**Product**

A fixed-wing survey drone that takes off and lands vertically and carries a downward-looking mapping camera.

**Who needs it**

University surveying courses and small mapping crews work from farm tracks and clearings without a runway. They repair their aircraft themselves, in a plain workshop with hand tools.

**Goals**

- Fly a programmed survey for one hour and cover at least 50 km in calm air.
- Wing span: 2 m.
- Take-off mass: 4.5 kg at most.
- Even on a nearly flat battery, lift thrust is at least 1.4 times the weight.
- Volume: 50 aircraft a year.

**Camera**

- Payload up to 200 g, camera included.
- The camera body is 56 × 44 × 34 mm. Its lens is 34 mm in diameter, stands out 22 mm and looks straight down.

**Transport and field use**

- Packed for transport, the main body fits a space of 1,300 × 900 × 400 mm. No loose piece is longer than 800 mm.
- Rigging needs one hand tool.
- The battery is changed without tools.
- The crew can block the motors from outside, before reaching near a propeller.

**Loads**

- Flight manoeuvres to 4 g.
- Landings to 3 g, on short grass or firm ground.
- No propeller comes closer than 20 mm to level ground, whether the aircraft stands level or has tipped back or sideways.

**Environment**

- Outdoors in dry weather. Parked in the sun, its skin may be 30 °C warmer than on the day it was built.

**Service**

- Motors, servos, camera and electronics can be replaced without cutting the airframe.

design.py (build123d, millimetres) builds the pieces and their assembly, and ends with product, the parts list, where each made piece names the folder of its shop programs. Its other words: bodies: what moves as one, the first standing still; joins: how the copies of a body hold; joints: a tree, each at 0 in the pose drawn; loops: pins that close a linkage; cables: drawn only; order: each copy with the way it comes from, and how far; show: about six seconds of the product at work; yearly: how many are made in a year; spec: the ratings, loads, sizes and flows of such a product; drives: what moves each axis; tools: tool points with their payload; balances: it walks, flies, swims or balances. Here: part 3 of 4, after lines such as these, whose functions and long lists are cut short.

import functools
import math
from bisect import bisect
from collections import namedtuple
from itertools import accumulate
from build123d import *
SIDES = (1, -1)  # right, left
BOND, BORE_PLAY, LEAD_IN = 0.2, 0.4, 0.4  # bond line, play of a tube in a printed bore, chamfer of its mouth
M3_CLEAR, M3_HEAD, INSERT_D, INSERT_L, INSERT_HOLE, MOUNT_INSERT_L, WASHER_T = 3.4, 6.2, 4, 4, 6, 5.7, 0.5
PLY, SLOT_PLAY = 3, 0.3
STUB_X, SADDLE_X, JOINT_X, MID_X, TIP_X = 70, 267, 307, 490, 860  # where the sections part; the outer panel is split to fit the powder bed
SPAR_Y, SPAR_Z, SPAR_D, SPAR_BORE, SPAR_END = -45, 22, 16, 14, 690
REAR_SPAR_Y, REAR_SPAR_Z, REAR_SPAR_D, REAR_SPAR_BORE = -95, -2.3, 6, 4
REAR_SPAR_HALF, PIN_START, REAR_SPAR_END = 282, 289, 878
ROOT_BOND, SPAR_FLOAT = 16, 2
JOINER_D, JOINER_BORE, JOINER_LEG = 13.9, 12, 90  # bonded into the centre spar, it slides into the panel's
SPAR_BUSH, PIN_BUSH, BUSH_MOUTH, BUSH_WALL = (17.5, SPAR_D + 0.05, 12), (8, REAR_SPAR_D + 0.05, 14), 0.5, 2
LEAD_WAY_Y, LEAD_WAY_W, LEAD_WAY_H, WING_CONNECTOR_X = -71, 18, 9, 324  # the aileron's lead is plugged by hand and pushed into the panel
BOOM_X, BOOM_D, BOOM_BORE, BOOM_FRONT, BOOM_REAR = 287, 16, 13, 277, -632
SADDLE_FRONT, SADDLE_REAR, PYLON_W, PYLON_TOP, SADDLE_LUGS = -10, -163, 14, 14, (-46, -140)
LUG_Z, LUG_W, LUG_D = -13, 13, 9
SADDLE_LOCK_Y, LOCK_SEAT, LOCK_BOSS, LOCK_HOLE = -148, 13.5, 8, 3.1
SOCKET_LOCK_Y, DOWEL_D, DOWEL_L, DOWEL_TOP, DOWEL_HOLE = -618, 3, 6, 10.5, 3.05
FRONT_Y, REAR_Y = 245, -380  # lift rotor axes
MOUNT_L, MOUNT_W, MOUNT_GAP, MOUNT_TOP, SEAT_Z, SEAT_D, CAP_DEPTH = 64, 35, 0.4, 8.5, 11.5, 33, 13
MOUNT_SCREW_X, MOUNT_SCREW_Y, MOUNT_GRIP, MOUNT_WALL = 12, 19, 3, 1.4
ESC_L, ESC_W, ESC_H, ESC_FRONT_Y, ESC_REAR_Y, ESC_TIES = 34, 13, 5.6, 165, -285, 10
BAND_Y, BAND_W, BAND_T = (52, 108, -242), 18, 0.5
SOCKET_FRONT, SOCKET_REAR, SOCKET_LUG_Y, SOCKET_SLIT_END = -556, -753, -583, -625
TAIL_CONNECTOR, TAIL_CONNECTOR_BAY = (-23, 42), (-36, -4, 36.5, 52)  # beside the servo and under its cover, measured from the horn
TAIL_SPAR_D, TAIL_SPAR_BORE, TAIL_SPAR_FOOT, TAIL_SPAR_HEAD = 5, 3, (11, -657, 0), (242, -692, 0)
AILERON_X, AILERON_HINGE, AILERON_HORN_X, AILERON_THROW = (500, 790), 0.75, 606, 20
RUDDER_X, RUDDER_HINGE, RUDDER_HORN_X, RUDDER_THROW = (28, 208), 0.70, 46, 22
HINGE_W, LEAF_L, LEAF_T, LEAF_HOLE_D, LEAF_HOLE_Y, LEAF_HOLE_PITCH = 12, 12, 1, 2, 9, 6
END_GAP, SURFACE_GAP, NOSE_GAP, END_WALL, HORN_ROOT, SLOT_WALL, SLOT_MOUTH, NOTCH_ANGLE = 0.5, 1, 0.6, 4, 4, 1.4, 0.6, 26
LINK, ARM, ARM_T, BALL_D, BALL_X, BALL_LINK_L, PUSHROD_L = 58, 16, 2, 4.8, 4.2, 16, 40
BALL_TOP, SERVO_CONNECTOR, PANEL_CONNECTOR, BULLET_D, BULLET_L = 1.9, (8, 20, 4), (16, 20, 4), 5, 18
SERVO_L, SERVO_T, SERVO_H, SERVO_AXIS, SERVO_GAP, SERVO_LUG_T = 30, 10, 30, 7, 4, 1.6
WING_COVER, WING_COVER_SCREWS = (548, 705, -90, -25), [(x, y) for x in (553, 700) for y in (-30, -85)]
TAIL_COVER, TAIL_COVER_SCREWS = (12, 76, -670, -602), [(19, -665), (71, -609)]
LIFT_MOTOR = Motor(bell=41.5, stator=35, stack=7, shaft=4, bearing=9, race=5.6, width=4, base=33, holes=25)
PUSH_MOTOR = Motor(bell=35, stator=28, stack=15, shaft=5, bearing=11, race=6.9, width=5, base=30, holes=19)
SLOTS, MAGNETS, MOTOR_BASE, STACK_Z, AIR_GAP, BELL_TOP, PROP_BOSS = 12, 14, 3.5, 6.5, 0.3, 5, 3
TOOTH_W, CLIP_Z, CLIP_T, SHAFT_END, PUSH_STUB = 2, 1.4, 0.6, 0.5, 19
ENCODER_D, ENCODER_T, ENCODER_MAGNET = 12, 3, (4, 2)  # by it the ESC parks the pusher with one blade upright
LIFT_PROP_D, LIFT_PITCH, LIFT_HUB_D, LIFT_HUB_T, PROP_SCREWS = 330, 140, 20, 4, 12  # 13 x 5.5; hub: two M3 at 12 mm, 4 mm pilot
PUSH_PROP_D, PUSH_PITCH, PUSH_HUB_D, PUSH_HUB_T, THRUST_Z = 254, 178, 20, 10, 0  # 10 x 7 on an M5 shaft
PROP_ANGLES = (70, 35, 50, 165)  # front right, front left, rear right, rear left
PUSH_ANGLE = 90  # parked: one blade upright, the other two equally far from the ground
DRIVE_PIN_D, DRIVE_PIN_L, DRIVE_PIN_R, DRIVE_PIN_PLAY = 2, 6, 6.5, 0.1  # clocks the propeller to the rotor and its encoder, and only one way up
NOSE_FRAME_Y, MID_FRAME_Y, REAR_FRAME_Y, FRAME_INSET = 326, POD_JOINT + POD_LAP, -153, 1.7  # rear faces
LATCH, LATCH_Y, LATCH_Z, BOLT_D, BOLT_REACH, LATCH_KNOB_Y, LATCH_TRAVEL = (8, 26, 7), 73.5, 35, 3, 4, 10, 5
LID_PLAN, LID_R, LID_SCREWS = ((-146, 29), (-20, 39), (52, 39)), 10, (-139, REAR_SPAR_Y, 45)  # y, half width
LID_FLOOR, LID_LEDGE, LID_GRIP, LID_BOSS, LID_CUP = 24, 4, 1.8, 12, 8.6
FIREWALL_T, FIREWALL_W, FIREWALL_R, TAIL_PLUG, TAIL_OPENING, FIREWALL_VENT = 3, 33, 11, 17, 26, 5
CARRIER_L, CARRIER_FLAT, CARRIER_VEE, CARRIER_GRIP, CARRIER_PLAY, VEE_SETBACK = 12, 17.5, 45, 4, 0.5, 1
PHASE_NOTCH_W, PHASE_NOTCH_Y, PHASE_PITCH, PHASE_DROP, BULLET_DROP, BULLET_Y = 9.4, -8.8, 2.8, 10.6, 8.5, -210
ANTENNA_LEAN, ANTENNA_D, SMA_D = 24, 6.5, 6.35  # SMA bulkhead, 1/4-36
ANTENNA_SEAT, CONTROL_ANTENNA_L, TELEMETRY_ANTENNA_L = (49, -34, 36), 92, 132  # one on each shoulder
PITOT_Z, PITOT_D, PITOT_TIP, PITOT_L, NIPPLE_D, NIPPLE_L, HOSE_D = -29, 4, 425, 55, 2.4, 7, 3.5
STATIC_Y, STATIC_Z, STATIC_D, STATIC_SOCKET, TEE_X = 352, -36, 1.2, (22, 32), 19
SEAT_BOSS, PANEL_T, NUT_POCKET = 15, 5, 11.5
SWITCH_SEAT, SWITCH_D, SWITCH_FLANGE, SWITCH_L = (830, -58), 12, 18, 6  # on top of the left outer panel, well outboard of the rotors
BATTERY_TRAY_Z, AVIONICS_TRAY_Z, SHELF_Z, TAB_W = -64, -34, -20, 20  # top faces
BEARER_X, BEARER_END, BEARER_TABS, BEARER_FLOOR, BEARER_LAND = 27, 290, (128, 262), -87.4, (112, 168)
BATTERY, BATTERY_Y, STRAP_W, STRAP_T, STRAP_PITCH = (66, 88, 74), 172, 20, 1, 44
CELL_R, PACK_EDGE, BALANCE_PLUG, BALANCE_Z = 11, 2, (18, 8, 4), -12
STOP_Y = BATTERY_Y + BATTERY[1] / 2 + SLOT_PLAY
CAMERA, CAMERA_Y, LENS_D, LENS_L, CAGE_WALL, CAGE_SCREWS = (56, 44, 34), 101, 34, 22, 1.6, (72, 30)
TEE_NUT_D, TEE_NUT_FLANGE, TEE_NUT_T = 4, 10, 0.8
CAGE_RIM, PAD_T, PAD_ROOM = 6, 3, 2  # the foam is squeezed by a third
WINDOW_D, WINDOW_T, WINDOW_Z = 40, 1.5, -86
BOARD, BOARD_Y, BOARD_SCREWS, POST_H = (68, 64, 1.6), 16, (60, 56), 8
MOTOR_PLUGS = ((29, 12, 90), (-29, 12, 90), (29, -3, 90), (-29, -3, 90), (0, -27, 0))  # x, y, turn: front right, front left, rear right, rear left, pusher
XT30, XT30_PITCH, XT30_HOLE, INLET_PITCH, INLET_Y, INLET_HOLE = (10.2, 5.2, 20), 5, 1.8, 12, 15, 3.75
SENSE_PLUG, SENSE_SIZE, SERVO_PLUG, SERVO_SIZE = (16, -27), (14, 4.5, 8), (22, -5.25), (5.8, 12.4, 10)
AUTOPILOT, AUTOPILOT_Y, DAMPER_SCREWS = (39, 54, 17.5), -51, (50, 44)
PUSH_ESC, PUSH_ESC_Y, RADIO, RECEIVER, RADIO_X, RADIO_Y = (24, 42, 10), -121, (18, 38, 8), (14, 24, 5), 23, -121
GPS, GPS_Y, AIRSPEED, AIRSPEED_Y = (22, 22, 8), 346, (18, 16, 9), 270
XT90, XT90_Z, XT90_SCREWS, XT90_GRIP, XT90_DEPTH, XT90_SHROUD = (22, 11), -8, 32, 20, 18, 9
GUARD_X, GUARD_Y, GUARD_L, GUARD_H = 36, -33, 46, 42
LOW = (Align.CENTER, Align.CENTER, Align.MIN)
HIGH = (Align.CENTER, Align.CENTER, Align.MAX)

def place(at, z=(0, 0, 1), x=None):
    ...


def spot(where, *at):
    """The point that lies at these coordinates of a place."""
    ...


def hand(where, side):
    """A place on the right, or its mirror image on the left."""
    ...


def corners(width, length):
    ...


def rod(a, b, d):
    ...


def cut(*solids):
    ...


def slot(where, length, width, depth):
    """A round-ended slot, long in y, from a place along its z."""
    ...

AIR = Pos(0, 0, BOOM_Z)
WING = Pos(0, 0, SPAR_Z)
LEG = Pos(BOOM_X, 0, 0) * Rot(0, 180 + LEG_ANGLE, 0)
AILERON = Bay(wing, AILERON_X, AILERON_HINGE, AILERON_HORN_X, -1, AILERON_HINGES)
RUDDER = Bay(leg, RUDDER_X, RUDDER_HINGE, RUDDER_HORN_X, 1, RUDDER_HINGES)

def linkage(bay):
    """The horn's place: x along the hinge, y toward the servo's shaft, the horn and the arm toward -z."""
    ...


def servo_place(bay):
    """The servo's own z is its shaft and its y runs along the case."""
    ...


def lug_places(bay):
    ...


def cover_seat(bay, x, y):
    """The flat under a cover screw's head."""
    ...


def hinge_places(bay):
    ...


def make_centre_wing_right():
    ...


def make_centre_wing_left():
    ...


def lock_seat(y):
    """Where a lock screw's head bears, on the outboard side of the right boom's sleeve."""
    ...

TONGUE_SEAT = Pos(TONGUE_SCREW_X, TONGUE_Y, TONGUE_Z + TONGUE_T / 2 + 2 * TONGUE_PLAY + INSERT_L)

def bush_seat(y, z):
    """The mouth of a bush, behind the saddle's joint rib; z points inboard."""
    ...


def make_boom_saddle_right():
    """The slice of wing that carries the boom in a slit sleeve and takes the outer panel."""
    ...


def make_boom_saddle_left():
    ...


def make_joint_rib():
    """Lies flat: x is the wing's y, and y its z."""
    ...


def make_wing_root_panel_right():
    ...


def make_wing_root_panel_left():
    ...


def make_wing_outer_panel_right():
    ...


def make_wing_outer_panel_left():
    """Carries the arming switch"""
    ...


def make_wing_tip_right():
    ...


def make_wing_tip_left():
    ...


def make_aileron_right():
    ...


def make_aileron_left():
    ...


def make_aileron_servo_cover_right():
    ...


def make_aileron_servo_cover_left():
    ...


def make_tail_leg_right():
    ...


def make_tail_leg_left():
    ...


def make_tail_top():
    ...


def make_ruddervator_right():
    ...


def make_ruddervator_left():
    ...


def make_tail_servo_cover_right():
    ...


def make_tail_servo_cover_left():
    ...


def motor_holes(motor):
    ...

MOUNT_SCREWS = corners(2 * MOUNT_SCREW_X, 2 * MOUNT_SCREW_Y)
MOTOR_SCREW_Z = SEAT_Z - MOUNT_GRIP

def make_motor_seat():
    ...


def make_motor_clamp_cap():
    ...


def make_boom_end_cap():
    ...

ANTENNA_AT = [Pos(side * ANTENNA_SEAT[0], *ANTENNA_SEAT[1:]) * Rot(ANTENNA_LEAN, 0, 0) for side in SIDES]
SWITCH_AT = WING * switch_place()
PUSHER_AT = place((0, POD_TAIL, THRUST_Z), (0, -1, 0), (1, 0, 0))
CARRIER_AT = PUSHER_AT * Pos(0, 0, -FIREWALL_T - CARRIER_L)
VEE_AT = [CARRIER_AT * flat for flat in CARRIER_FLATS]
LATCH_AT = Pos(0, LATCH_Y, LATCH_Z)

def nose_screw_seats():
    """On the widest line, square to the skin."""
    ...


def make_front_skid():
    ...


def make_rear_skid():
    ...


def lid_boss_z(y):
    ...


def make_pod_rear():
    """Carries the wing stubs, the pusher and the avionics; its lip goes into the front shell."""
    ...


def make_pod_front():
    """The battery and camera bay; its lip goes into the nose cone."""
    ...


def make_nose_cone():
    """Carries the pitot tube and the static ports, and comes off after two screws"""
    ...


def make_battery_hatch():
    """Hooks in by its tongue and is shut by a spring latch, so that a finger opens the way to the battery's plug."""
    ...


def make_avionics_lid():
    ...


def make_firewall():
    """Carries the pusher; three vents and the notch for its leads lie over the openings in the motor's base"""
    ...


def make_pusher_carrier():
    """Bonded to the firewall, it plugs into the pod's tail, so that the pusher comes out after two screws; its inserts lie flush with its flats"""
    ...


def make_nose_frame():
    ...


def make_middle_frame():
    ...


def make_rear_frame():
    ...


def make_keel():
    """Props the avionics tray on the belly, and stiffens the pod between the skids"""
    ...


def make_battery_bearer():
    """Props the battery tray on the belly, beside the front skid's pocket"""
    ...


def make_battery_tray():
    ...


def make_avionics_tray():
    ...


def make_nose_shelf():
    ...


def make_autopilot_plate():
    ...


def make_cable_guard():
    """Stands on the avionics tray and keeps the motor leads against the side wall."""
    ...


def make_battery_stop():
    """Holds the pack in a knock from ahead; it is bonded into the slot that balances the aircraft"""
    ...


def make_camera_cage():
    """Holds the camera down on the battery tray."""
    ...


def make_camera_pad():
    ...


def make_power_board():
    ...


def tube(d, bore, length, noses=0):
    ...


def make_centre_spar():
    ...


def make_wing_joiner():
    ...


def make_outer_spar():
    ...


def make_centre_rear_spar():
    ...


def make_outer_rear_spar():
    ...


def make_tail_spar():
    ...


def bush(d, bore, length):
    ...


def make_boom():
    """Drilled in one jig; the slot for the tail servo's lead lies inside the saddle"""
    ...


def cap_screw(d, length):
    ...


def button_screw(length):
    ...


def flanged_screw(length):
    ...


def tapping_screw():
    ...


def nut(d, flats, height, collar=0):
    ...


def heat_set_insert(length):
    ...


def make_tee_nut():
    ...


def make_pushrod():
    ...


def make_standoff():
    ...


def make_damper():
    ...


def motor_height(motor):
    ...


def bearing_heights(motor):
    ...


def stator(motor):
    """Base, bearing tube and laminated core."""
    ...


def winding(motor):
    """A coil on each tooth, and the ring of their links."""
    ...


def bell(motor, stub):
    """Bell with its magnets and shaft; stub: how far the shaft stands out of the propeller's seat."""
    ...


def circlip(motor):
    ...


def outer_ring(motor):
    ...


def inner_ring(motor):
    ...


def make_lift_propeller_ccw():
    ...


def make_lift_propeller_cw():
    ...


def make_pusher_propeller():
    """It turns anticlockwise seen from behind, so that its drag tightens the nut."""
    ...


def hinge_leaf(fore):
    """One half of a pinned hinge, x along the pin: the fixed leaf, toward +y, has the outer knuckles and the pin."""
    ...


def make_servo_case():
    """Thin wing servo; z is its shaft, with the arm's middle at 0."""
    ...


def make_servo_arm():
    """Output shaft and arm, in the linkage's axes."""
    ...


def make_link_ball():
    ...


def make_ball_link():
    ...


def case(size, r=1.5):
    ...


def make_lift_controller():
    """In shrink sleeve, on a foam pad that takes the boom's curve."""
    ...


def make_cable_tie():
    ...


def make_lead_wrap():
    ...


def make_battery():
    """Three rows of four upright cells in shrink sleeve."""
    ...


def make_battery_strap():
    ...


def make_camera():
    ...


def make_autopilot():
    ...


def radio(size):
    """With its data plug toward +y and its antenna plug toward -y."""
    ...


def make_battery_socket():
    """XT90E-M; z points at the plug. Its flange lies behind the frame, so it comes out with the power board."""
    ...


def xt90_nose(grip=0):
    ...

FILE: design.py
def make_battery_plug():
    with BuildPart() as plug:
        add(xt90_nose(0.04))
        with BuildSketch(Plane.XY.offset(PLY + XT90_SHROUD)):
            RectangleRounded(*XT90, 2)
        extrude(amount=XT90_GRIP)
    return plug.part


def make_motor_connector():
    """XT30U socket with its plug in it."""
    with BuildPart() as pair:
        with BuildSketch() as keyed:
            Rectangle(XT30[0], XT30[1])
            fillet(keyed.vertices().group_by(Axis.X)[0], 2.4)
        extrude(amount=XT30[2])
    return pair.part


def make_servo_connector(size=SERVO_CONNECTOR):
    """Keyed plug in its socket; the lead runs along y."""
    with BuildPart() as pair:
        Box(*size)
        chamfer(pair.edges().filter_by(Axis.Y).group_by(Axis.Z)[-1], 0.6)  # key
    return pair.part


def make_latch_case():
    with BuildPart() as latch:
        Box(*LATCH, align=(Align.CENTER, Align.MIN, Align.CENTER))
        cut(rod((0, 0, 0), (0, LATCH[1] - 2, 0), BOLT_D + 0.1))
        cut(slot(Pos(0, LATCH_KNOB_Y + LATCH_TRAVEL / 2, 0), LATCH_TRAVEL + BOLT_D - 0.4, BOLT_D - 0.4, LATCH[2]))
    return latch.part


def make_latch_bolt():
    with BuildPart() as bolt:
        add(rod((0, -BOLT_REACH, 0), (0, LATCH_KNOB_Y + 4, 0), BOLT_D))
        chamfer(bolt.edges().sort_by(Axis.Y)[0], LEAD_IN)
        with Locations((0, LATCH_KNOB_Y, 0)):
            Cylinder(BOLT_D / 2 - 0.25, 11, align=LOW)
        fillet(bolt.edges().sort_by(Axis.Z)[-1], 0.8)
    return bolt.part


def antenna(length):
    with BuildPart() as part:
        with BuildSketch(Plane.XZ) as half:
            Polygon((0, -PANEL_T - 4), (SMA_D / 2, -PANEL_T - 4), (SMA_D / 2, 0), (4.6, 0), (4.6, 14), (ANTENNA_D / 2 + 0.3, 20), (ANTENNA_D / 2 - 0.5, length), (0, length), align=None)
            fillet(half.vertices().group_by(Axis.Y)[-1].sort_by(Axis.X)[-1], 2)
        revolve(axis=Axis.Z)
    return part.part


def make_arming_switch():
    with BuildPart() as switch:
        Cylinder(SWITCH_FLANGE / 2, 1.2, align=LOW)
        Cylinder(4, 2, align=LOW)
        Cylinder(SWITCH_D / 2, SWITCH_L, align=HIGH)
    return switch.part


def make_pitot_tube():
    with BuildPart() as pitot:
        Cylinder(PITOT_D / 2, PITOT_L - NIPPLE_L, align=HIGH)
        fillet(pitot.edges().sort_by(Axis.Z)[-1], 1.2)
        Cylinder(NIPPLE_D / 2, PITOT_L, align=HIGH)
        Cylinder(0.6, PITOT_L, align=HIGH, mode=Mode.SUBTRACT)
    return pitot.part


def make_hose_tee():
    with BuildPart() as tee:
        add([rod((-NIPPLE_L, 0, 0), (NIPPLE_L, 0, 0), NIPPLE_D), rod((0, 0, 0), (0, -NIPPLE_L, 0), NIPPLE_D - 0.1)])
        cut(rod((-NIPPLE_L, 0, 0), (NIPPLE_L, 0, 0), 1.3), rod((0, 0, 0), (0, -NIPPLE_L, 0), 1.2))
    return tee.part


def airspeed_nipples():
    """Total, then static pressure."""
    return [Vector(side * AIRSPEED[0] / 4, AIRSPEED[1] / 2 + NIPPLE_L, AIRSPEED[2] / 2) for side in (-1, 1)]


def make_airspeed_sensor():
    with BuildPart() as sensor:
        add(case(AIRSPEED))
        add([rod(tip, tip - Vector(0, NIPPLE_L + 1, 0), NIPPLE_D) for tip in airspeed_nipples()])
    return sensor.part


# ---------------------------------------------------------------- where the copies stand


def pair(*places):
    """All these places on the right, then their mirror images."""
    return [hand(where, side) for side in SIDES for where in places]


def along(a, b):
    return place(a, Vector(b) - Vector(a))


X_WAY, UNDER = Rot(0, 90, 0), Rot(180, 0, 0)
FRAME_WAY = place((0, 0, 0), (0, -1, 0), (1, 0, 0))
JOINT_RIB_AT = [hand(WING * Pos(x, 0, 0), side) * place((-PLY * (side < 0), 0, 0), (1, 0, 0), (0, 1, 0)) for x in (JOINT_X - PLY, JOINT_X) for side in SIDES]
MOUNT_AT = [Pos(side * BOOM_X, y, 0) for y in (FRONT_Y, REAR_Y) for side in SIDES]
ROTORS = ("front right rotor", "front left rotor", "rear right rotor", "rear left rotor")
SPIN = (1, -1, -1, 1)  # seen from above, 1 is anticlockwise
STATOR_AT = [where * Pos(0, 0, SEAT_Z) for where in MOUNT_AT]
BELL_AT = [where * Rot(0, 0, angle) for where, angle in zip(STATOR_AT, PROP_ANGLES)]
PROP_AT = [where * Pos(0, 0, motor_height(LIFT_MOTOR)) for where in BELL_AT]
PARKED_AT = PUSHER_AT * Rot(0, 0, PUSH_ANGLE)
PUSH_NUT_Z = motor_height(PUSH_MOTOR) + PUSH_HUB_T
ESC_AT = [Pos(side * BOOM_X, y, 0) for y in (ESC_FRONT_Y, ESC_REAR_Y) for side in SIDES]
CLAMP_AT = [Pos(side * BOOM_X, y, LUG_Z) * Rot(0, 90 * side, 0) for y in (*SADDLE_LUGS, SOCKET_LUG_Y) for side in SIDES]
CONTROLS = [(name, bay, base, side) for name, bay, base in (("aileron", AILERON, WING), ("ruddervator", RUDDER, LEG)) for side in SIDES]
BOARD_AT = Pos(0, BOARD_Y, AVIONICS_TRAY_Z + POST_H)
BOARD_TOP = BOARD_AT * Pos(0, 0, BOARD[2])
MOTOR_PLUG_AT = [BOARD_TOP * Pos(x, y, 0) * Rot(0, 0, turn) for x, y, turn in MOTOR_PLUGS]
PLATE_AT = Pos(0, AUTOPILOT_Y, AVIONICS_TRAY_Z + POST_H)
POST_AT = [Pos(x, at + y, AVIONICS_TRAY_Z) for at, screws in ((BOARD_Y, BOARD_SCREWS), (AUTOPILOT_Y, DAMPER_SCREWS)) for x, y in corners(*screws)]
CAGE_AT = [Pos(x, CAMERA_Y + y, BATTERY_TRAY_Z) for x, y in corners(*CAGE_SCREWS)]
XT90_AT = place((0, MID_FRAME_Y - PLY, XT90_Z), (0, 1, 0), (1, 0, 0))
SERVO_INLET = -SERVO_GAP - SERVO_H
SERVO_CONNECTOR_AT = [*pair(WING * linkage(AILERON) * place((SERVO_INLET - 17, LINK + 1, 0), (0, 0, 1), (0, -1, 0))),
                      *pair(LEG * linkage(RUDDER) * place((*TAIL_CONNECTOR, 0), (0, 0, 1), (0, -1, 0)))]
PANEL_CONNECTOR_AT = pair(WING * place((WING_CONNECTOR_X, LEAD_WAY_Y, 0), (0, 0, 1), (0, -1, 0)))
BULLET_AT = [place((k * (BULLET_D + 0.5), BULLET_Y, THRUST_Z - BULLET_DROP), (0, 1, 0)) for k in (-1, 0, 1)]
ENCODER_AT = PUSHER_AT * Pos(0, 0, -FIREWALL_T) * UNDER
LOCK_AT = [hand(Pos(BOOM_X, 0, 0) * lock_seat(y), side) for y in (SADDLE_LOCK_Y, SOCKET_LOCK_Y) for side in SIDES]
AIRSPEED_AT = Pos(0, AIRSPEED_Y, BATTERY_TRAY_Z)
BALANCE_AT = Pos(0, BATTERY_Y + BATTERY[1] / 2 + 12, BALANCE_Z)


def on_controls(local):
    """Places in each of the four linkages: local(bay) lists them in the panel's own axes."""
    return [hand(base * where, side) for _, bay, base, side in CONTROLS for where in local(bay)]


def ball_places(bay):
    """The ball on the servo's arm, then the one on the horn; y points along the pushrod."""
    return [linkage(bay) * place((BALL_X, y, -ARM), (1, 0, 0), (0, 0, way)) for y, way in ((LINK, 1), (0, -1))]


def cover_screws(bay):
    return [cover_seat(bay, x, y) for x, y in (WING_COVER_SCREWS if bay is AILERON else TAIL_COVER_SCREWS)]


def fly(places, piece):
    return [AIR * where * piece for where in places]


if __name__ == "__main__":
    m3x6, m3x8, insert = button_screw(6), cap_screw(3, 8), heat_set_insert(INSERT_L)
    flanged_m3x8, locknut, tapping, arm = flanged_screw(8), nut(3, 5.5, 2.4, 1.6), tapping_screw(), make_servo_arm()
    assembly = Compound(children=[
        AIR * make_pod_rear(),  # Pod rear-1
        AIR * make_pod_front(),  # Pod front-1
        AIR * make_nose_cone(),  # Nose cone-1
        AIR * make_battery_hatch(),  # Battery hatch-1
        AIR * make_avionics_lid(),  # Avionics lid-1
        AIR * make_front_skid(),  # Front skid-1
        AIR * make_rear_skid(),  # Rear skid-1
        AIR * Pos(0, NOSE_FRAME_Y + PLY, 0) * FRAME_WAY * make_nose_frame(),  # Nose frame-1
        AIR * Pos(0, MID_FRAME_Y + PLY, 0) * FRAME_WAY * make_middle_frame(),  # Middle frame-1
        AIR * Pos(0, REAR_FRAME_Y + PLY, 0) * FRAME_WAY * make_rear_frame(),  # Rear frame-1
        AIR * PUSHER_AT * Pos(0, 0, -FIREWALL_T) * make_firewall(),  # Firewall-1
        AIR * CARRIER_AT * make_pusher_carrier(),  # Pusher carrier-1
        AIR * place((-PLY / 2, 0, 0), (1, 0, 0), (0, 1, 0)) * make_keel(),  # Keel-1
        *fly([place((side * BEARER_X - PLY / 2, 0, 0), (1, 0, 0), (0, 1, 0)) for side in SIDES], make_battery_bearer()),  # Battery bearer
        AIR * Pos(0, 0, BATTERY_TRAY_Z - PLY) * make_battery_tray(),  # Battery tray-1
        AIR * Pos(0, STOP_Y + PLY, BATTERY_TRAY_Z) * FRAME_WAY * make_battery_stop(),  # Battery stop-1
        AIR * Pos(0, 0, AVIONICS_TRAY_Z - PLY) * make_avionics_tray(),  # Avionics tray-1
        AIR * Pos(0, 0, SHELF_Z - PLY) * make_nose_shelf(),  # Nose shelf-1
        AIR * PLATE_AT * make_autopilot_plate(),  # Autopilot plate-1
        *fly([place((side * GUARD_X, GUARD_Y, AVIONICS_TRAY_Z), (side, 0, 0), (0, side, 0)) for side in SIDES], make_cable_guard()),  # Cable guard
        AIR * Pos(0, CAMERA_Y, BATTERY_TRAY_Z) * make_camera_cage(),  # Camera cage-1
        AIR * Pos(0, CAMERA_Y, BATTERY_TRAY_Z + CAMERA[2] + PAD_ROOM - PAD_T) * make_camera_pad(),  # Camera pad-1
        AIR * BOARD_AT * make_power_board(),  # Power board-1
        AIR * WING * make_centre_wing_right(),  # Centre wing right-1
        AIR * WING * make_centre_wing_left(),  # Centre wing left-1
        AIR * WING * make_boom_saddle_right(),  # Boom saddle right-1
        AIR * WING * make_boom_saddle_left(),  # Boom saddle left-1
        *fly(JOINT_RIB_AT, make_joint_rib()),  # Joint rib
        AIR * WING * make_wing_root_panel_right(),  # Wing root panel right-1
        AIR * WING * make_wing_root_panel_left(),  # Wing root panel left-1
        AIR * WING * make_wing_outer_panel_right(),  # Wing outer panel right-1
        AIR * WING * make_wing_outer_panel_left(),  # Wing outer panel left-1
        AIR * WING * make_wing_tip_right(),  # Wing tip right-1
        AIR * WING * make_wing_tip_left(),  # Wing tip left-1
        AIR * WING * make_aileron_right(),  # Aileron right-1
        AIR * WING * make_aileron_left(),  # Aileron left-1
        AIR * WING * make_aileron_servo_cover_right(),  # Aileron servo cover right-1
        AIR * WING * make_aileron_servo_cover_left(),  # Aileron servo cover left-1
        AIR * LEG * make_tail_leg_right(),  # Tail leg right-1
        AIR * hand(LEG, -1) * make_tail_leg_left(),  # Tail leg left-1
        AIR * make_tail_top(),  # Tail top-1
        AIR * LEG * make_ruddervator_right(),  # Ruddervator right-1
        AIR * hand(LEG, -1) * make_ruddervator_left(),  # Ruddervator left-1
        AIR * LEG * make_tail_servo_cover_right(),  # Tail servo cover right-1
        AIR * hand(LEG, -1) * make_tail_servo_cover_left(),  # Tail servo cover left-1
        *fly(MOUNT_AT, make_motor_seat()),  # Motor seat
        *fly(MOUNT_AT, make_motor_clamp_cap()),  # Motor clamp cap
        *fly(pair(place((BOOM_X, BOOM_FRONT, 0), (0, 1, 0))), make_boom_end_cap()),  # Boom end cap
        AIR * WING * Pos(SPAR_FLOAT - JOINT_X, SPAR_Y, 0) * X_WAY * make_centre_spar(),  # Centre spar-1
        *fly(pair(WING * Pos(JOINT_X - JOINER_LEG, SPAR_Y, 0) * X_WAY), make_wing_joiner()),  # Wing joiner
        AIR * WING * Pos(-REAR_SPAR_HALF, REAR_SPAR_Y, REAR_SPAR_Z) * X_WAY * make_centre_rear_spar(),  # Centre rear spar-1
        *fly(pair(WING * Pos(JOINT_X + END_GAP, SPAR_Y, 0) * X_WAY), make_outer_spar()),  # Outer spar
        *fly(pair(WING * Pos(PIN_START, REAR_SPAR_Y, REAR_SPAR_Z) * X_WAY), make_outer_rear_spar()),  # Outer rear spar
        *fly(pair(LEG * along(TAIL_SPAR_FOOT, TAIL_SPAR_HEAD)), make_tail_spar()),  # Tail spar
        *fly(pair(WING * bush_seat(SPAR_Y, 0)), bush(*SPAR_BUSH)),  # Spar bush
        *fly(pair(WING * bush_seat(REAR_SPAR_Y, REAR_SPAR_Z)), bush(*PIN_BUSH)),  # Pin bush
        *fly(on_controls(hinge_places), hinge_leaf(1)),  # Hinge fixed leaf
        *fly(on_controls(hinge_places), hinge_leaf(-1)),  # Hinge moving leaf
        *fly(pair(Pos(BOOM_X, 0, 0)), make_boom()),  # Boom
        *fly(STATOR_AT, stator(LIFT_MOTOR)),  # Lift motor stator
        *fly(STATOR_AT, winding(LIFT_MOTOR)),  # Lift motor winding
        *fly(BELL_AT, bell(LIFT_MOTOR, LIFT_HUB_T - 0.5)),  # Lift motor rotor
        *fly([w * Pos(0, 0, z) for w in STATOR_AT for z in bearing_heights(LIFT_MOTOR)], outer_ring(LIFT_MOTOR)),  # Lift bearing outer ring
        *fly([w * Pos(0, 0, z) for w in STATOR_AT for z in bearing_heights(LIFT_MOTOR)], inner_ring(LIFT_MOTOR)),  # Lift bearing inner ring
        *fly([w * Pos(0, 0, CLIP_Z) for w in BELL_AT], circlip(LIFT_MOTOR)),  # Lift motor circlip
        *fly([w for w, spin in zip(PROP_AT, SPIN) if spin > 0], make_lift_propeller_ccw()),  # Lift propeller CCW
        *fly([w for w, spin in zip(PROP_AT, SPIN) if spin < 0], make_lift_propeller_cw()),  # Lift propeller CW
        AIR * PUSHER_AT * stator(PUSH_MOTOR),  # Pusher motor stator-1
        AIR * PUSHER_AT * winding(PUSH_MOTOR),  # Pusher motor winding-1
        AIR * PARKED_AT * bell(PUSH_MOTOR, PUSH_STUB),  # Pusher motor rotor-1
        *fly([PUSHER_AT * Pos(0, 0, z) for z in bearing_heights(PUSH_MOTOR)], outer_ring(PUSH_MOTOR)),  # Pusher bearing outer ring
        *fly([PUSHER_AT * Pos(0, 0, z) for z in bearing_heights(PUSH_MOTOR)], inner_ring(PUSH_MOTOR)),  # Pusher bearing inner ring
        AIR * PUSHER_AT * Pos(0, 0, CLIP_Z) * circlip(PUSH_MOTOR),  # Pusher motor circlip-1
        AIR * PUSHER_AT * Pos(0, 0, SHAFT_END) * UNDER * tube(ENCODER_MAGNET[0], 0, ENCODER_MAGNET[1]),  # Encoder magnet-1
        AIR * ENCODER_AT * tube(ENCODER_D, 0, ENCODER_T),  # Pusher encoder-1
        AIR * PARKED_AT * Pos(DRIVE_PIN_R, 0, motor_height(PUSH_MOTOR) - DRIVE_PIN_L / 2) * tube(DRIVE_PIN_D, 0, DRIVE_PIN_L, 0.3),  # Drive pin-1
        AIR * PARKED_AT * Pos(0, 0, PUSH_NUT_Z) * UNDER * make_pusher_propeller(),  # Pusher propeller-1
        AIR * PUSHER_AT * Pos(0, 0, PUSH_NUT_Z) * tube(10, 5.3, 1),  # Propeller washer-1
        AIR * PUSHER_AT * Pos(0, 0, PUSH_NUT_Z + 1) * nut(5, 8, 4.7, 1.5),  # Propeller locknut-1
        *fly(on_controls(lambda bay: [servo_place(bay)]), make_servo_case()),  # Servo case
        *fly([w * Rot(0, 0, 90 - 90 * side) for w, (*_, side) in zip(on_controls(lambda bay: [linkage(bay) * Pos(0, LINK, 0)]), CONTROLS)], arm),  # Servo arm
        *fly(on_controls(ball_places), make_link_ball()),  # Link ball
        *fly(on_controls(ball_places), make_ball_link()),  # Ball link
        *fly(on_controls(lambda bay: [linkage(bay) * place((BALL_X, (LINK + PUSHROD_L) / 2, -ARM), (0, 1, 0))]), make_pushrod()),  # Pushrod
        *fly(on_controls(lambda bay: [w * Pos(0, 0, BALL_TOP) for w in ball_places(bay)]), cap_screw(2, 10)),  # Link screw, thread lock
        *fly(on_controls(lambda bay: [w * Pos(0, 0, -BALL_X - ARM_T / 2) * UNDER for w in ball_places(bay)]), nut(2, 4, 1.6)),  # Link nut
        *fly(on_controls(lambda bay: [w * place((0, BALL_LINK_L, 0), (0, 1, 0)) for w in ball_places(bay)]), nut(2, 4, 1.6)),  # Pushrod jam nut
        *fly(on_controls(lambda bay: [w * Pos(0, 0, -SERVO_LUG_T / 2) * UNDER for w in lug_places(bay)]), tapping),  # Servo screw
        *fly(on_controls(cover_screws), tapping),  # Cover screw
        *fly(nose_screw_seats(), tapping),  # Nose screw
        *fly([w * Pos(x, y, MOTOR_SCREW_Z) * UNDER for w in MOUNT_AT for x, y in motor_holes(LIFT_MOTOR)], flanged_screw(6)),  # Motor screw, thread lock
        *fly([PUSHER_AT * Pos(x, y, -FIREWALL_T) * UNDER for x, y in motor_holes(PUSH_MOTOR)], m3x6),  # Firewall screw, thread lock
        *fly([w * Pos(i * PROP_SCREWS / 2, 0, LIFT_HUB_T) for w in PROP_AT for i in SIDES], m3x8),  # Propeller screw, thread lock
        *fly([w * Pos(x, y, -MOUNT_GAP - MOUNT_GRIP) * UNDER for w in MOUNT_AT for x, y in MOUNT_SCREWS], flanged_m3x8),  # Mount screw, thread lock
        *fly(LOCK_AT, flanged_m3x8),  # Lock screw, thread lock
        *fly([w * Pos(0, 0, DOWEL_TOP - DOWEL_L) for w in MOUNT_AT], tube(DOWEL_D, 0, DOWEL_L, 0.3)),  # Mount dowel
        *fly([w * Pos(x, y, MOUNT_GAP) * UNDER for w in MOUNT_AT for x, y in MOUNT_SCREWS], heat_set_insert(MOUNT_INSERT_L)),  # Mount insert
        *fly([*pair(WING * TONGUE_SEAT), *LOCK_AT, *VEE_AT, *(Pos(0, y, lid_boss_z(y)) for y in LID_SCREWS)], insert),  # Insert
        *fly(pair(WING * TONGUE_SEAT), cap_screw(3, 10)),  # Panel screw, nylon patch
        *fly([w * Pos(0, 0, LUG_W / 2 + WASHER_T) for w in CLAMP_AT], cap_screw(3, 20)),  # Clamp screw
        *fly([w * turn * Pos(0, 0, LUG_W / 2) for turn in (Pos(), UNDER) for w in CLAMP_AT], tube(7, 3.2, WASHER_T)),  # Clamp washer
        *fly([w * UNDER * Pos(0, 0, LUG_W / 2 + WASHER_T) for w in CLAMP_AT], locknut),  # Locknut
        *fly([XT90_AT * Pos(i * XT90_SCREWS / 2, 0, 0) * UNDER for i in SIDES], locknut),  # Locknut
        *fly([XT90_AT * Pos(i * XT90_SCREWS / 2, 0, 2 * PLY) for i in SIDES], cap_screw(3, 12)),  # Socket screw
        *fly([w * Pos(0, 0, -PLY) for w in CAGE_AT], make_tee_nut()),  # Tee nut
        *fly([w * Pos(0, 0, PLY) for w in CAGE_AT], m3x8),  # Cage screw, nylon patch
        AIR * LATCH_AT * make_latch_case(),  # Hatch latch case-1
        AIR * LATCH_AT * make_latch_bolt(),  # Hatch latch bolt-1
        *fly([Pos(0, y, lid_boss_z(y) + LID_GRIP) for y in LID_SCREWS], m3x6),  # Lid screw, nylon patch
        *fly([w * Pos(0, 0, CARRIER_GRIP) for w in VEE_AT], flanged_m3x8),  # Carrier screw, nylon patch
        *fly(POST_AT[:4], make_standoff()),  # Board standoff
        *fly(POST_AT[4:], make_damper()),  # Autopilot damper
        *fly([w * Pos(0, 0, -PLY) * UNDER for w in POST_AT], m3x6),  # Post screw, thread lock
        *fly([w * Pos(0, 0, POST_H + top) for w, top in zip(POST_AT, 4 * [BOARD[2]] + 4 * [PLY])], m3x6),  # Post screw, thread lock
        *fly(ESC_AT, make_lift_controller()),  # Lift ESC
        *fly([w * Pos(0, i * ESC_TIES, 0) for w in ESC_AT for i in SIDES], make_cable_tie()),  # Cable tie
        *fly(pair(*(Pos(BOOM_X, y, 0) for y in BAND_Y)), make_lead_wrap()),  # Lead wrap
        AIR * Pos(0, PUSH_ESC_Y, AVIONICS_TRAY_Z) * case(PUSH_ESC, 2),  # Pusher ESC-1
        AIR * Pos(0, BATTERY_Y, BATTERY_TRAY_Z) * make_battery(),  # Battery-1
        *fly([Pos(0, BATTERY_Y + i * STRAP_PITCH / 2, BATTERY_TRAY_Z) for i in SIDES], make_battery_strap()),  # Battery strap
        AIR * BALANCE_AT * Pos(0, BALANCE_PLUG[1] / 2, -BALANCE_PLUG[2] / 2) * case(BALANCE_PLUG, 0.6),  # Balance plug-1
        AIR * XT90_AT * make_battery_socket(),  # Battery socket-1
        AIR * XT90_AT * make_battery_plug(),  # Battery plug-1
        *fly(MOTOR_PLUG_AT, make_motor_connector()),  # Motor connector
        AIR * BOARD_TOP * Pos(*SENSE_PLUG) * case(SENSE_SIZE, 0.6),  # Sense connector-1
        AIR * BOARD_TOP * Pos(*SERVO_PLUG) * case(SERVO_SIZE, 0.6),  # Servo supply connector-1
        *fly(SERVO_CONNECTOR_AT, make_servo_connector()),  # Servo connector
        *fly(PANEL_CONNECTOR_AT, make_servo_connector(PANEL_CONNECTOR)),  # Panel connector
        *fly(BULLET_AT, tube(BULLET_D, 0, BULLET_L)),  # Bullet connector
        AIR * PLATE_AT * Pos(0, 0, PLY) * make_autopilot(),  # Autopilot-1
        AIR * Pos(-RADIO_X, RADIO_Y, AVIONICS_TRAY_Z) * radio(RADIO),  # Telemetry radio-1
        AIR * Pos(RADIO_X, RADIO_Y, AVIONICS_TRAY_Z) * radio(RECEIVER),  # Control receiver-1
        AIR * Pos(0, GPS_Y, SHELF_Z) * case(GPS, 3),  # Satellite receiver-1
        AIR * AIRSPEED_AT * make_airspeed_sensor(),  # Airspeed sensor-1
        AIR * Pos(TEE_X, STATIC_Y, STATIC_Z) * make_hose_tee(),  # Static tee-1
        AIR * place((0, PITOT_TIP, PITOT_Z), (0, 1, 0), (1, 0, 0)) * make_pitot_tube(),  # Pitot tube-1
        AIR * Pos(0, CAMERA_Y, BATTERY_TRAY_Z) * make_camera(),  # Mapping camera-1
        AIR * Pos(0, CAMERA_Y, WINDOW_Z - 1.5 - WINDOW_T) * tube(WINDOW_D, 0, WINDOW_T),  # Camera window-1
        AIR * ANTENNA_AT[0] * antenna(CONTROL_ANTENNA_L),  # Control antenna-1
        AIR * ANTENNA_AT[1] * antenna(TELEMETRY_ANTENNA_L),  # Telemetry antenna-1
        *fly([w * Pos(0, 0, -PANEL_T) * UNDER for w in ANTENNA_AT], nut(SMA_D, 8, 2)),  # Antenna nut
        AIR * SWITCH_AT * make_arming_switch(),  # Arming switch-1
    ])


# ---------------------------------------------------------------- the product


def n(name, *numbers):
    return [f"{name}-{k}" for k in numbers]


def run(name, first, count):
    return n(name, *range(first, first + count))


def xyz(v):
    return [round(c, 5) for c in v]


def at(where, *local):
    return xyz(spot(AIR * where, *local))


def way(where, *local):
    return xyz(spot(where, *local) - spot(where))


def made(name, material, finish):
    return {name: {"folder": name.lower().replace(" ", "_"), "material": material, "finish": finish}}


def bought(what, grams, finish, **more):
    return {"bought": what, "grams": grams, "finish": finish, **more}


def thread(male, d, pitch, a, b):
    return {"male": male, "d": d, "pitch": pitch, "from": list(a), "to": list(b)}


def carbon(d, bore, length, kind="roll-wrapped carbon tube"):
    return bought(f"{kind} {d:g} x {bore:g}, {length:.0f} long", round(math.pi / 4 * (d * d - bore * bore) * length * 0.00155, 1), "#1c1c1e plastic", material="carbon fibre")


def motor_pieces(name, motor, what, grams, threads):
    tapped = [thread(False, 3, 0.5, (x, y, 0), (x, y, MOTOR_BASE)) for x, y in motor_holes(motor)]
    return {f"{name} motor stator": bought(what, grams[0], "#9a9da0 paint", threads=tapped),
            f"{name} motor winding": bought(what, grams[1], "copper"),
            f"{name} motor rotor": bought(what, grams[2], "aluminium" if motor is LIFT_MOTOR else "#26262a paint", threads=threads),
            f"{name} bearing outer ring": bought(what, grams[3], "steel"), f"{name} bearing inner ring": bought(what, grams[4], "steel"),
            f"{name} motor circlip": bought(what, 0.1, "blackened steel")}


HANDS = ("right", "left")
TAN, BROWN, POD, TAIL, PALE, BLACK = "#8f7150 plastic", "#5b4f49 plastic", "#625a50 paint", "#756e69 plastic", "#b4b2b0 plastic", "black plastic"
SERVO = "digital metal-gear wing servo 30 x 10 x 30 with potentiometer, 300:1, 5 V, 0.5 N m"
HATCH_LATCH = "spring-loaded hatch latch with a 3 mm slide bolt"
BALL_LINK = "ball link M2 with 4.8 mm ball"
HINGE = f"pinned nylon hinge {HINGE_W} x {2 * LEAF_L} with a stainless pin"
PIECES = {
    **made("Pod rear", "PA12", POD), **made("Pod front", "PA12", POD), **made("Nose cone", "PA12", POD),
    **made("Battery hatch", "PA12", "#8b9096 paint"), **made("Avionics lid", "PA12", POD),
    **{k: v for name in ("Nose frame", "Middle frame", "Rear frame", "Battery tray", "Avionics tray", "Nose shelf", "Autopilot plate", "Cable guard", "Joint rib",
                         "Keel", "Battery bearer", "Battery stop")
       for k, v in made(name, "plywood", "plywood").items()},
    **made("Front skid", "stainless spring steel 301", "stainless steel"), **made("Rear skid", "stainless spring steel 301", "stainless steel"),
    **made("Firewall", "phenolic laminate", "#30302c plastic"), **made("Power board", "FR4", "green"),
    **made("Camera cage", "PA12", PALE), **made("Tail top", "PA12", TAIL), **made("Motor seat", "PA12", PALE), **made("Motor clamp cap", "PA12", PALE),
    **made("Boom end cap", "PA12", PALE), **made("Pusher carrier", "PA12", PALE), **made("Camera pad", "foam", "black rubber"),
    **{k: v for name, finish in (("Centre wing", TAN), ("Boom saddle", "#85705e plastic"), ("Wing root panel", BROWN), ("Wing outer panel", BROWN), ("Wing tip", BROWN),
                                 ("Aileron", BROWN), ("Aileron servo cover", "#75665b plastic"), ("Tail leg", TAIL), ("Ruddervator", TAIL), ("Tail servo cover", TAIL))
       for side in HANDS for k, v in made(f"{name} {side}", "PA12", finish).items()},
    "Centre spar": carbon(SPAR_D, SPAR_BORE, 2 * (JOINT_X - SPAR_FLOAT)), "Outer spar": carbon(SPAR_D, SPAR_BORE, SPAR_END - JOINT_X - END_GAP),
    "Centre rear spar": carbon(REAR_SPAR_D, REAR_SPAR_BORE, 2 * REAR_SPAR_HALF),

    "Outer rear spar": carbon(REAR_SPAR_D, REAR_SPAR_BORE, REAR_SPAR_END - PIN_START, "roll-wrapped carbon tube, chamfered,"),
    "Wing joiner": carbon(JOINER_D, JOINER_BORE, 2 * JOINER_LEG, "telescoping roll-wrapped carbon tube, chamfered,"),
    "Tail spar": carbon(TAIL_SPAR_D, TAIL_SPAR_BORE, math.dist(TAIL_SPAR_FOOT, TAIL_SPAR_HEAD)),
    "Boom": carbon(BOOM_D, BOOM_BORE, BOOM_FRONT - BOOM_REAR, "roll-wrapped carbon tube, slotted and drilled by its supplier,"),
    **{name: bought(f"glass-epoxy wing tube sleeve {d:g} x {bore:g}, {length} long, matched to its tube", grams, "#c8c49a plastic", material="glass-epoxy laminate")
       for name, (d, bore, length), grams in (("Spar bush", SPAR_BUSH, 0.9), ("Pin bush", PIN_BUSH, 0.6))},
    "Hinge fixed leaf": bought(HINGE, 0.2, "white plastic"), "Hinge moving leaf": bought(HINGE, 0.2, "white plastic"),
    **motor_pieces("Lift", LIFT_MOTOR, "brushless outrunner motor 3507, 500 rpm/V, 22 V 400 W, sensorless, on two 684ZZ ball bearings", (29, 13, 27, 0.8, 0.3),
                   [thread(False, 3, 0.5, (x, 0, motor_height(LIFT_MOTOR)), (x, 0, motor_height(LIFT_MOTOR) - 5.4)) for x in (-PROP_SCREWS / 2, PROP_SCREWS / 2)]),
    **motor_pieces("Pusher", PUSH_MOTOR, "brushless outrunner motor 2815, 450 rpm/V, 22 V 500 W, sensorless, on two 685ZZ ball bearings, with a drive pin hole", (37, 17, 36, 1.4, 0.5),
                   [thread(True, 5, 0.8, (0, 0, motor_height(PUSH_MOTOR) + PUSH_STUB), (0, 0, motor_height(PUSH_MOTOR) + 7))]),
    "Lift propeller CCW": bought("carbon propeller 13 x 5.5, two blades, CCW", 15, BLACK), "Lift propeller CW": bought("carbon propeller 13 x 5.5, two blades, CW", 15, BLACK),
    "Pusher propeller": bought("glass-filled nylon propeller 10 x 7, three blades, hub drilled for a drive pin by its supplier", 22, BLACK),
    "Pusher encoder": bought("magnetic absolute encoder module, 5 V 0.05 W", 1, "green plastic"),
    "Encoder magnet": bought("neodymium disc magnet 4 x 2, magnetised across", 0.2, "steel"),
    "Propeller washer": {"bought": "ISO7089 M5"}, "Propeller locknut": {"bought": "ISO7040 M5"},
    "Servo case": bought(SERVO, 20, BLACK), "Servo arm": bought(SERVO, 2, BLACK),
    "Link ball": bought(BALL_LINK, 0.4, "brass"), "Ball link": bought(BALL_LINK, 0.3, BLACK, threads=[thread(False, 2, 0.4, (0, BALL_LINK_L, 0), (0, 7.5, 0))]),
    "Pushrod": {"bought": f"ROD M2x{PUSHROD_L}", "finish": "stainless steel"},
    **{name: {"bought": size, "finish": "stainless steel"} for name, size in (
        ("Link nut", "ISO4032 M2"), ("Pushrod jam nut", "ISO4032 M2"), ("Link screw, thread lock", "ISO4762 M2x10"),
        ("Servo screw", "TAPPING 2.2x6.5"), ("Cover screw", "TAPPING 2.2x6.5"), ("Nose screw", "TAPPING 2.2x6.5"), ("Firewall screw, thread lock", "ISO7380 M3x6"),
        ("Propeller screw, thread lock", "ISO4762 M3x8"), ("Panel screw, nylon patch", "ISO4762 M3x10"), ("Mount dowel", f"ISO2338 {DOWEL_D}x{DOWEL_L}"),
        ("Cage screw, nylon patch", "ISO4762 M3x8"), ("Lid screw, nylon patch", "ISO7380 M3x6"),
        ("Drive pin", f"ISO2338 {DRIVE_PIN_D}x{DRIVE_PIN_L}"), ("Post screw, thread lock", "ISO7380 M3x6"), ("Clamp screw", "ISO4762 M3x20"), ("Clamp washer", "ISO7089 M3"),
        ("Socket screw", "ISO4762 M3x12"), ("Locknut", "ISO10511 M3"))},
    **{name: bought(f"flanged button head screw M3 x {length}", grams, "stainless steel", threads=[thread(True, 3, 0.5, (0, 0, 0), (0, 0, -length))])
       for name, length, grams in (("Motor screw, thread lock", 6, 0.6), ("Mount screw, thread lock", 8, 0.7), ("Lock screw, thread lock", 8, 0.7),
                                   ("Carrier screw, nylon patch", 8, 0.7))},
    "Hatch latch case": bought(HATCH_LATCH, 2, BLACK), "Hatch latch bolt": bought(HATCH_LATCH, 1.5, "stainless steel"),
    "Insert": {"bought": f"INSERT M3x{INSERT_L}"}, "Mount insert": {"bought": f"INSERT M3x{MOUNT_INSERT_L}"},
    "Tee nut": bought("pronged tee nut M3", 0.6, "zinc steel", threads=[thread(False, 3, 0.5, (0, 0, -TEE_NUT_T), (0, 0, PLY - 0.2))]),
    "Board standoff": bought("aluminium hex spacer M3 x 8, tapped through", 0.4, "aluminium", threads=[thread(False, 3, 0.5, (0, 0, 0), (0, 0, POST_H))]),
    "Autopilot damper": bought("silicone vibration mount 9 x 8 with M3 bushes", 1, "#3a6fb0 plastic",
                               threads=[thread(False, 3, 0.5, (0, 0, 0), (0, 0, 3.6)), thread(False, 3, 0.5, (0, 0, POST_H), (0, 0, POST_H - 3.6))]),
    "Lift ESC": bought("brushless motor driver (ESC) 6S 25 V 35 A, with three 3.5 mm motor sockets", 10, "#2a2a2c plastic"),
    "Pusher ESC": bought("brushless motor driver (ESC) 6S 25 V 40 A with brake, encoder input and propeller parking", 26, "#b02820 plastic"),
    "Cable tie": bought("cable tie 3.6 mm, UV-proof nylon", 0.4, "#d8d8d4 plastic", flexible=True),
    "Lead wrap": bought("adhesive glass cloth tape 18 mm", 0.5, "#d8d8d4 plastic", flexible=True),
    # A flight pack has no cut-off of its own, which would stop the rotors: the autopilot watches its voltage and current, and the charger its cells
    "Battery": bought("lithium-ion battery, flight pack 6S2P 21700, 21.6 V 9 Ah 194 Wh 90 A, with balance lead", 865, "#27508c plastic"),
    "Balance plug": bought("JST XH 7-pin balance plug 3 A", 0.6, "white plastic"),
    "Battery strap": bought("hook-and-loop strap 20 x 330", 4, BLACK, material="fabric", flexible=True),
    "Battery socket": bought("XT90E-M panel connector 90 A", 10, "yellow plastic"), "Battery plug": bought("XT90-S anti-spark plug 90 A", 9, "yellow plastic"),
    "Motor connector": bought("XT30U socket and plug 30 A", 2, "yellow plastic"),
    "Sense connector": bought("JST PH 6-pin header and plug 2 A", 0.8, "white plastic"), "Servo supply connector": bought("JST XH 4-pin header and plug, two pins a pole, 6 A", 1, "white plastic"),
    "Servo connector": bought("keyed 3-pin servo plug and socket 3 A", 0.8, BLACK), "Panel connector": bought("keyed 6-pin plug and socket 3 A", 1.4, BLACK), "Bullet connector": bought("3.5 mm bullet plug and socket 40 A, sleeved", 1.5, BLACK),
    "Autopilot": bought("autopilot: flight controller board in its case, with gyros, accelerometers and barometer, 5 V 2.5 W, 14 outputs", 39, "#2c2c30 plastic"),
    "Telemetry radio": bought("telemetry radio module, transmitter and receiver 868 MHz, 5 V 0.5 W", 9, BLACK), "Control receiver": bought("control receiver 2.4 GHz, 5 V 0.3 W", 3, BLACK),
    "Satellite receiver": bought("GNSS receiver with compass, 5 V 0.2 W", 9, "#d8c8a8 plastic"), "Airspeed sensor": bought("differential pressure sensor, 5 V 0.02 W", 4, BLACK),
    "Pitot tube": bought("pitot tube 4 x 55 for total pressure", 2, "aluminium"), "Static tee": bought("tee for 2 mm hose", 0.2, "white plastic"),
    "Mapping camera": bought("mapping camera 24 MP with lens, 5 V 3 W", 125, "#2c2c30 plastic"),
    "Camera window": bought("filter glass 40 x 1.5", 5, "clear", material="glass"),
    **{name: bought(what, grams, BLACK, threads=[thread(True, SMA_D, 0.706, (0, 0, 0), (0, 0, -PANEL_T - 4))])
       for name, what, grams in (("Control antenna", "rod antenna 2.4 GHz on an SMA bulkhead", 8), ("Telemetry antenna", "rod antenna 868 MHz on an SMA bulkhead", 10))},
    "Antenna nut": bought("SMA nut 1/4-36", 0.4, "brass", threads=[thread(False, SMA_D, 0.706, (0, 0, 0), (0, 0, 2))]),
    "Arming switch": bought("flat safety push switch with an 18 mm flange, 5 V", 2, "red plastic"),
}

PROPELLERS = ("Lift propeller CCW-1", "Lift propeller CW-1", "Lift propeller CW-2", "Lift propeller CCW-2")
BODIES, JOINTS, LOOPS, DRIVES = {"airframe": ["Pod rear-1"]}, [], [], []
# Direct drives: the peak torque is the top current, 18 A, times 9.55 / (rpm per volt).
# A lift rotor gives 21 N at 8,200 rpm, to which the autopilot limits it; on the pack at 21.6 V it gives 20 N, and at 19.2 V 16 N, against 9.8 N in the hover.
# The pusher reaches 9,300 rpm, 0.36 N m and 20 N at full throttle on a full pack.
for k, name in enumerate(ROTORS, 1):
    BODIES[name] = [f"Lift motor rotor-{k}", f"Lift motor circlip-{k}", PROPELLERS[k - 1], *run("Lift bearing inner ring", 2 * k - 1, 2), *run("Propeller screw, thread lock", 2 * k - 1, 2)]
    JOINTS.append({"name": name, "type": "hinge", "on": "airframe", "moves": name, "at": at(STATOR_AT[k - 1], 0, 0, STACK_Z), "axis": [0, 0, 1]})
    DRIVES.append({"joint": name, "by": [f"Lift motor stator-{k}", f"Lift motor rotor-{k}"], "rated": 0.27, "peak": 0.34, "speed": 49200})
BODIES["pusher"] = ["Pusher motor rotor-1", "Pusher motor circlip-1", "Encoder magnet-1", "Drive pin-1", "Pusher propeller-1", "Propeller washer-1", "Propeller locknut-1", *run("Pusher bearing inner ring", 1, 2)]
JOINTS.append({"name": "pusher", "type": "hinge", "on": "airframe", "moves": "pusher", "at": at(PUSHER_AT, 0, 0, STACK_Z), "axis": [0, -1, 0]})
DRIVES.append({"joint": "pusher", "by": ["Pusher motor stator-1", "Pusher motor rotor-1"], "rated": 0.28, "peak": 0.38, "speed": 55800})
BODIES["hatch latch"] = ["Hatch latch bolt-1"]
JOINTS.append({"name": "hatch latch", "type": "slide", "on": "airframe", "moves": "hatch latch", "at": at(LATCH_AT, 0, LATCH_KNOB_Y, 0), "axis": [0, 1, 0], "range": [0, LATCH_TRAVEL],
               "holds_by": ["Hatch latch bolt-1", "Hatch latch case-1"]})
SERVOS = []
for k, (kind, bay, base, side) in enumerate(CONTROLS, 1):
    name, where = f"{HANDS[side < 0]} {kind}", hand(base * linkage(bay), side)
    axis, throw = way(where, 1, 0, 0), AILERON_THROW if bay is AILERON else RUDDER_THROW
    for body, first, j in ((f"{name} servo", f"Servo arm-{k}", 2 * k - 1), (name, f"{kind.capitalize()} {HANDS[side < 0]}-1", 2 * k)):
        BODIES[body] = [first, f"Link ball-{j}", f"Link screw, thread lock-{j}", f"Link nut-{j}"]
    BODIES[name] += run("Hinge moving leaf", 3 * k - 2, 3)
    BODIES[f"{name} rod"] = [f"Pushrod-{k}", *run("Ball link", 2 * k - 1, 2), *run("Pushrod jam nut", 2 * k - 1, 2)]
    JOINTS += [{"name": f"{name} servo", "type": "hinge", "on": "airframe", "moves": f"{name} servo", "at": at(where, -side * SERVO_GAP, LINK, 0), "axis": axis, "range": [-throw, throw]},
               {"name": f"{name} rod", "type": "hinge", "on": f"{name} servo", "moves": f"{name} rod", "at": at(where, side * BALL_X, LINK, -ARM), "axis": axis},
               {"name": name, "type": "hinge", "on": "airframe", "moves": name, "at": at(hand(base * hinge_places(bay)[1], side)), "axis": axis}]
    LOOPS.append({"between": [f"{name} rod", name], "at": at(where, side * BALL_X, 0, -ARM), "axis": axis})
    DRIVES.append({"joint": f"{name} servo", "by": [f"Servo case-{k}", f"Servo arm-{k}"], "rated": 0.25, "peak": 0.5, "speed": 500})
    SERVOS.append(f"{name} servo")


def joined(how, *pairs):
    return [[a, b, how] for a, b in pairs]


# Glue is epoxy on the structure, and a bead of silicone at the window, the pitot tube and the arming switch;
# electronics sit on foam tape, and the lead wraps are adhesive tape
JOINS = joined("glue", ("Pod front-1", "Pod rear-1"), ("Firewall-1", "Pusher carrier-1"), ("Rear frame-1", "Pod rear-1"), ("Middle frame-1", "Pod rear-1"), ("Nose frame-1", "Pod front-1"),
               ("Avionics tray-1", "Rear frame-1"), ("Avionics tray-1", "Middle frame-1"), ("Battery tray-1", "Nose frame-1"), ("Battery tray-1", "Middle frame-1"),
               ("Nose shelf-1", "Nose frame-1"), ("Centre spar-1", "Pod rear-1"), ("Centre rear spar-1", "Pod rear-1"), ("Pitot tube-1", "Nose cone-1"), ("Static tee-1", "Nose cone-1"),
               ("Hatch latch case-1", "Battery hatch-1"), ("Battery stop-1", "Battery tray-1"), ("Encoder magnet-1", "Pusher motor rotor-1"), ("Pusher encoder-1", "Firewall-1"),
               ("Camera window-1", "Pod front-1"), ("Camera pad-1", "Camera cage-1"), ("Satellite receiver-1", "Nose shelf-1"), ("Airspeed sensor-1", "Battery tray-1"), ("Autopilot-1", "Autopilot plate-1"),
               ("Front skid-1", "Pod front-1"), ("Rear skid-1", "Pod rear-1"), ("Arming switch-1", "Wing outer panel left-1"),
               *(("Keel-1", part) for part in ("Avionics tray-1", "Rear frame-1", "Middle frame-1", "Pod rear-1")),
               *((bearer, part) for bearer in run("Battery bearer", 1, 2) for part in ("Battery tray-1", "Middle frame-1", "Pod front-1")),
               *((unit, "Avionics tray-1") for unit in ("Pusher ESC-1", "Telemetry radio-1", "Control receiver-1", *run("Cable guard", 1, 2))))
BOARD_PLUGS = [*run("Motor connector", 1, 5), "Sense connector-1", "Servo supply connector-1"]
JOINS += joined("solder", *((plug, "Power board-1") for plug in BOARD_PLUGS))
# Inserts are melted in, tee nuts hold by their prongs, and the battery plug by its sprung contacts
JOINS += joined("press", ("Battery plug-1", "Battery socket-1"), ("Drive pin-1", "Pusher motor rotor-1"), *((tee, "Battery tray-1") for tee in run("Tee nut", 1, 4)),
                *((i, "Pusher carrier-1") for i in run("Insert", 7, 2)), *((i, "Pod rear-1") for i in run("Insert", 9, 3)))
# The straps close by hook and loop, the cable ties by their ratchets
JOINS += joined("tie", *((strap, held) for strap in run("Battery strap", 1, 2) for held in ("Battery-1", "Battery tray-1")))
for k, side in enumerate(HANDS, 1):
    centre, saddle, root, outer, tip, tail = (f"{name} {side}-1" for name in ("Centre wing", "Boom saddle", "Wing root panel", "Wing outer panel", "Wing tip", "Tail leg"))
    JOINS += joined("glue", (centre, "Pod rear-1"), (saddle, centre), (f"Joint rib-{k}", saddle), (f"Wing joiner-{k}", "Centre spar-1"), (f"Joint rib-{k + 2}", root),
                    (root, outer), (outer, tip), (f"Outer spar-{k}", root), (f"Outer rear spar-{k}", root), (f"Spar bush-{k}", saddle), (f"Pin bush-{k}", saddle),
                    (f"Tail spar-{k}", tail), (f"Tail spar-{k}", "Tail top-1"), (tail, "Tail top-1"), (f"Boom end cap-{k}", f"Boom-{k}"))
    JOINS += joined("clamp", (saddle, f"Boom-{k}"), (tail, f"Boom-{k}")) + joined("press", (f"Insert-{k}", saddle), (f"Insert-{k + 2}", saddle), (f"Insert-{k + 4}", tail))
    for first, fixed, moving in ((3 * k - 2, outer, f"Aileron {side}-1"), (3 * k + 4, tail, f"Ruddervator {side}-1")):
        JOINS += joined("glue", *((leaf, fixed) for leaf in run("Hinge fixed leaf", first, 3)), *((leaf, moving) for leaf in run("Hinge moving leaf", first, 3)))
    JOINS += joined("glue", *((band, f"Boom-{k}") for band in run("Lead wrap", 3 * k - 2, 3)))
for k in range(1, 5):
    boom = f"Boom-{2 - k % 2}"
    JOINS += joined("clamp", (f"Motor seat-{k}", boom), (f"Motor clamp cap-{k}", boom)) + joined("press", *((i, f"Motor seat-{k}") for i in run("Mount insert", 4 * k - 3, 4)))
    JOINS += joined("glue", (f"Mount dowel-{k}", f"Motor seat-{k}"), (f"Lift ESC-{k}", boom)) + joined("tie", *((tie, held) for tie in run("Cable tie", 2 * k - 1, 2) for held in (boom, f"Lift ESC-{k}")))


def put(copies, toward=None, travel=30, **more):
    step = {"put": [copies] if isinstance(copies, str) else copies, **more}
    return {**step, "from": xyz(toward), "travel": travel} if toward else step


def group(name, steps, toward=None, travel=30, **more):
    return [{"group": name, "steps": steps}, put(f"@{name}", toward, travel, **more)]


UP, DOWN, FORE, AFT = (0, 0, 1), (0, 0, -1), (0, 1, 0), (0, -1, 0)


def motor_unit(name, k):
    return [*(f"{name} motor {part}-{k}" for part in ("stator", "winding", "rotor", "circlip")), *run(f"{name} bearing outer ring", 2 * k - 1, 2), *run(f"{name} bearing inner ring", 2 * k - 1, 2)]


def control_steps(k, cover):
    """Hinges a control surface and fits its servo, cover and pushrod."""
    kind, bay, base, side = CONTROLS[k - 1]
    where = hand(base * linkage(bay), side)
    out, span, under = way(where, 0, 0, -1), Vector(way(where, side, 0, 0)), way(base if side > 0 else hand(base, -1), 0, 0, -1)
    ends = (2 * k - 1, 2 * k)
    hinges = [put([f"Hinge fixed leaf-{j}", f"Hinge moving leaf-{j}"], way(where, 0, 1, 0)) for j in range(3 * k - 2, 3 * k + 1)]
    return [*group(f"hinged {kind} {k}", [put(f"{kind.capitalize()} {HANDS[side < 0]}-1"), *hinges], way(where, 0, -1, 0), 60),
            put(f"Servo connector-{k}", path=[*[xyz(span * 34)] * (bay is AILERON), xyz(Vector(out) * 30)]),
            put([f"Servo case-{k}", f"Servo arm-{k}"], out), put(n("Servo screw", *ends), out), put(cover, out),
            put(run("Cover screw", 4 * k - 3, 4) if bay is AILERON else run("Cover screw", 2 * k + 3, 2), under),
            *group(f"pushrod {k}", [put(f"Pushrod-{k}"), *(put(parts, way(where, 0, end, 0)) for j, end in zip(ends, SIDES)
                                                         for parts in (f"Pushrod jam nut-{j}", [f"Ball link-{j}", f"Link ball-{j}"]))], out),
            put(n("Link screw, thread lock", *ends), span, 14), put(n("Link nut", *ends), -span, 5)]


def panel_steps(k, side):
    span, name = Vector(side, 0, 0), HANDS[side < 0]
    return [put(f"Wing root panel {name}-1"), put(f"Joint rib-{k + 2}", -span), put(f"Outer spar-{k}", span, 200), put(f"Outer rear spar-{k}", span, 220),
            put(f"Wing outer panel {name}-1", span, 400), *control_steps(k, f"Aileron servo cover {name}-1"),
            put(f"Wing tip {name}-1", span), put(f"Panel connector-{k}", -span, 60), *[put("Arming switch-1", way(SWITCH_AT, 0, 0, 1))] * (side < 0)]


def leg_steps(k, side):
    name, spar_way = HANDS[side < 0], Vector(way(hand(LEG * along(TAIL_SPAR_FOOT, TAIL_SPAR_HEAD), side), 0, 0, 1))
    return group(f"tail leg {name}", [put(f"Tail leg {name}-1"), put(f"Insert-{k + 4}", (side, 0, 0)), put(f"Tail spar-{k}", spar_way, 240),
                                      *control_steps(k + 2, f"Tail servo cover {name}-1")], -spar_way)


def inside_nut(copy, where):
    return put(copy, path=[xyz(Vector(way(where, 0, 0, -10))), [-where.position.X, -20 - where.position.Y, 0], [0, 0, 50]])
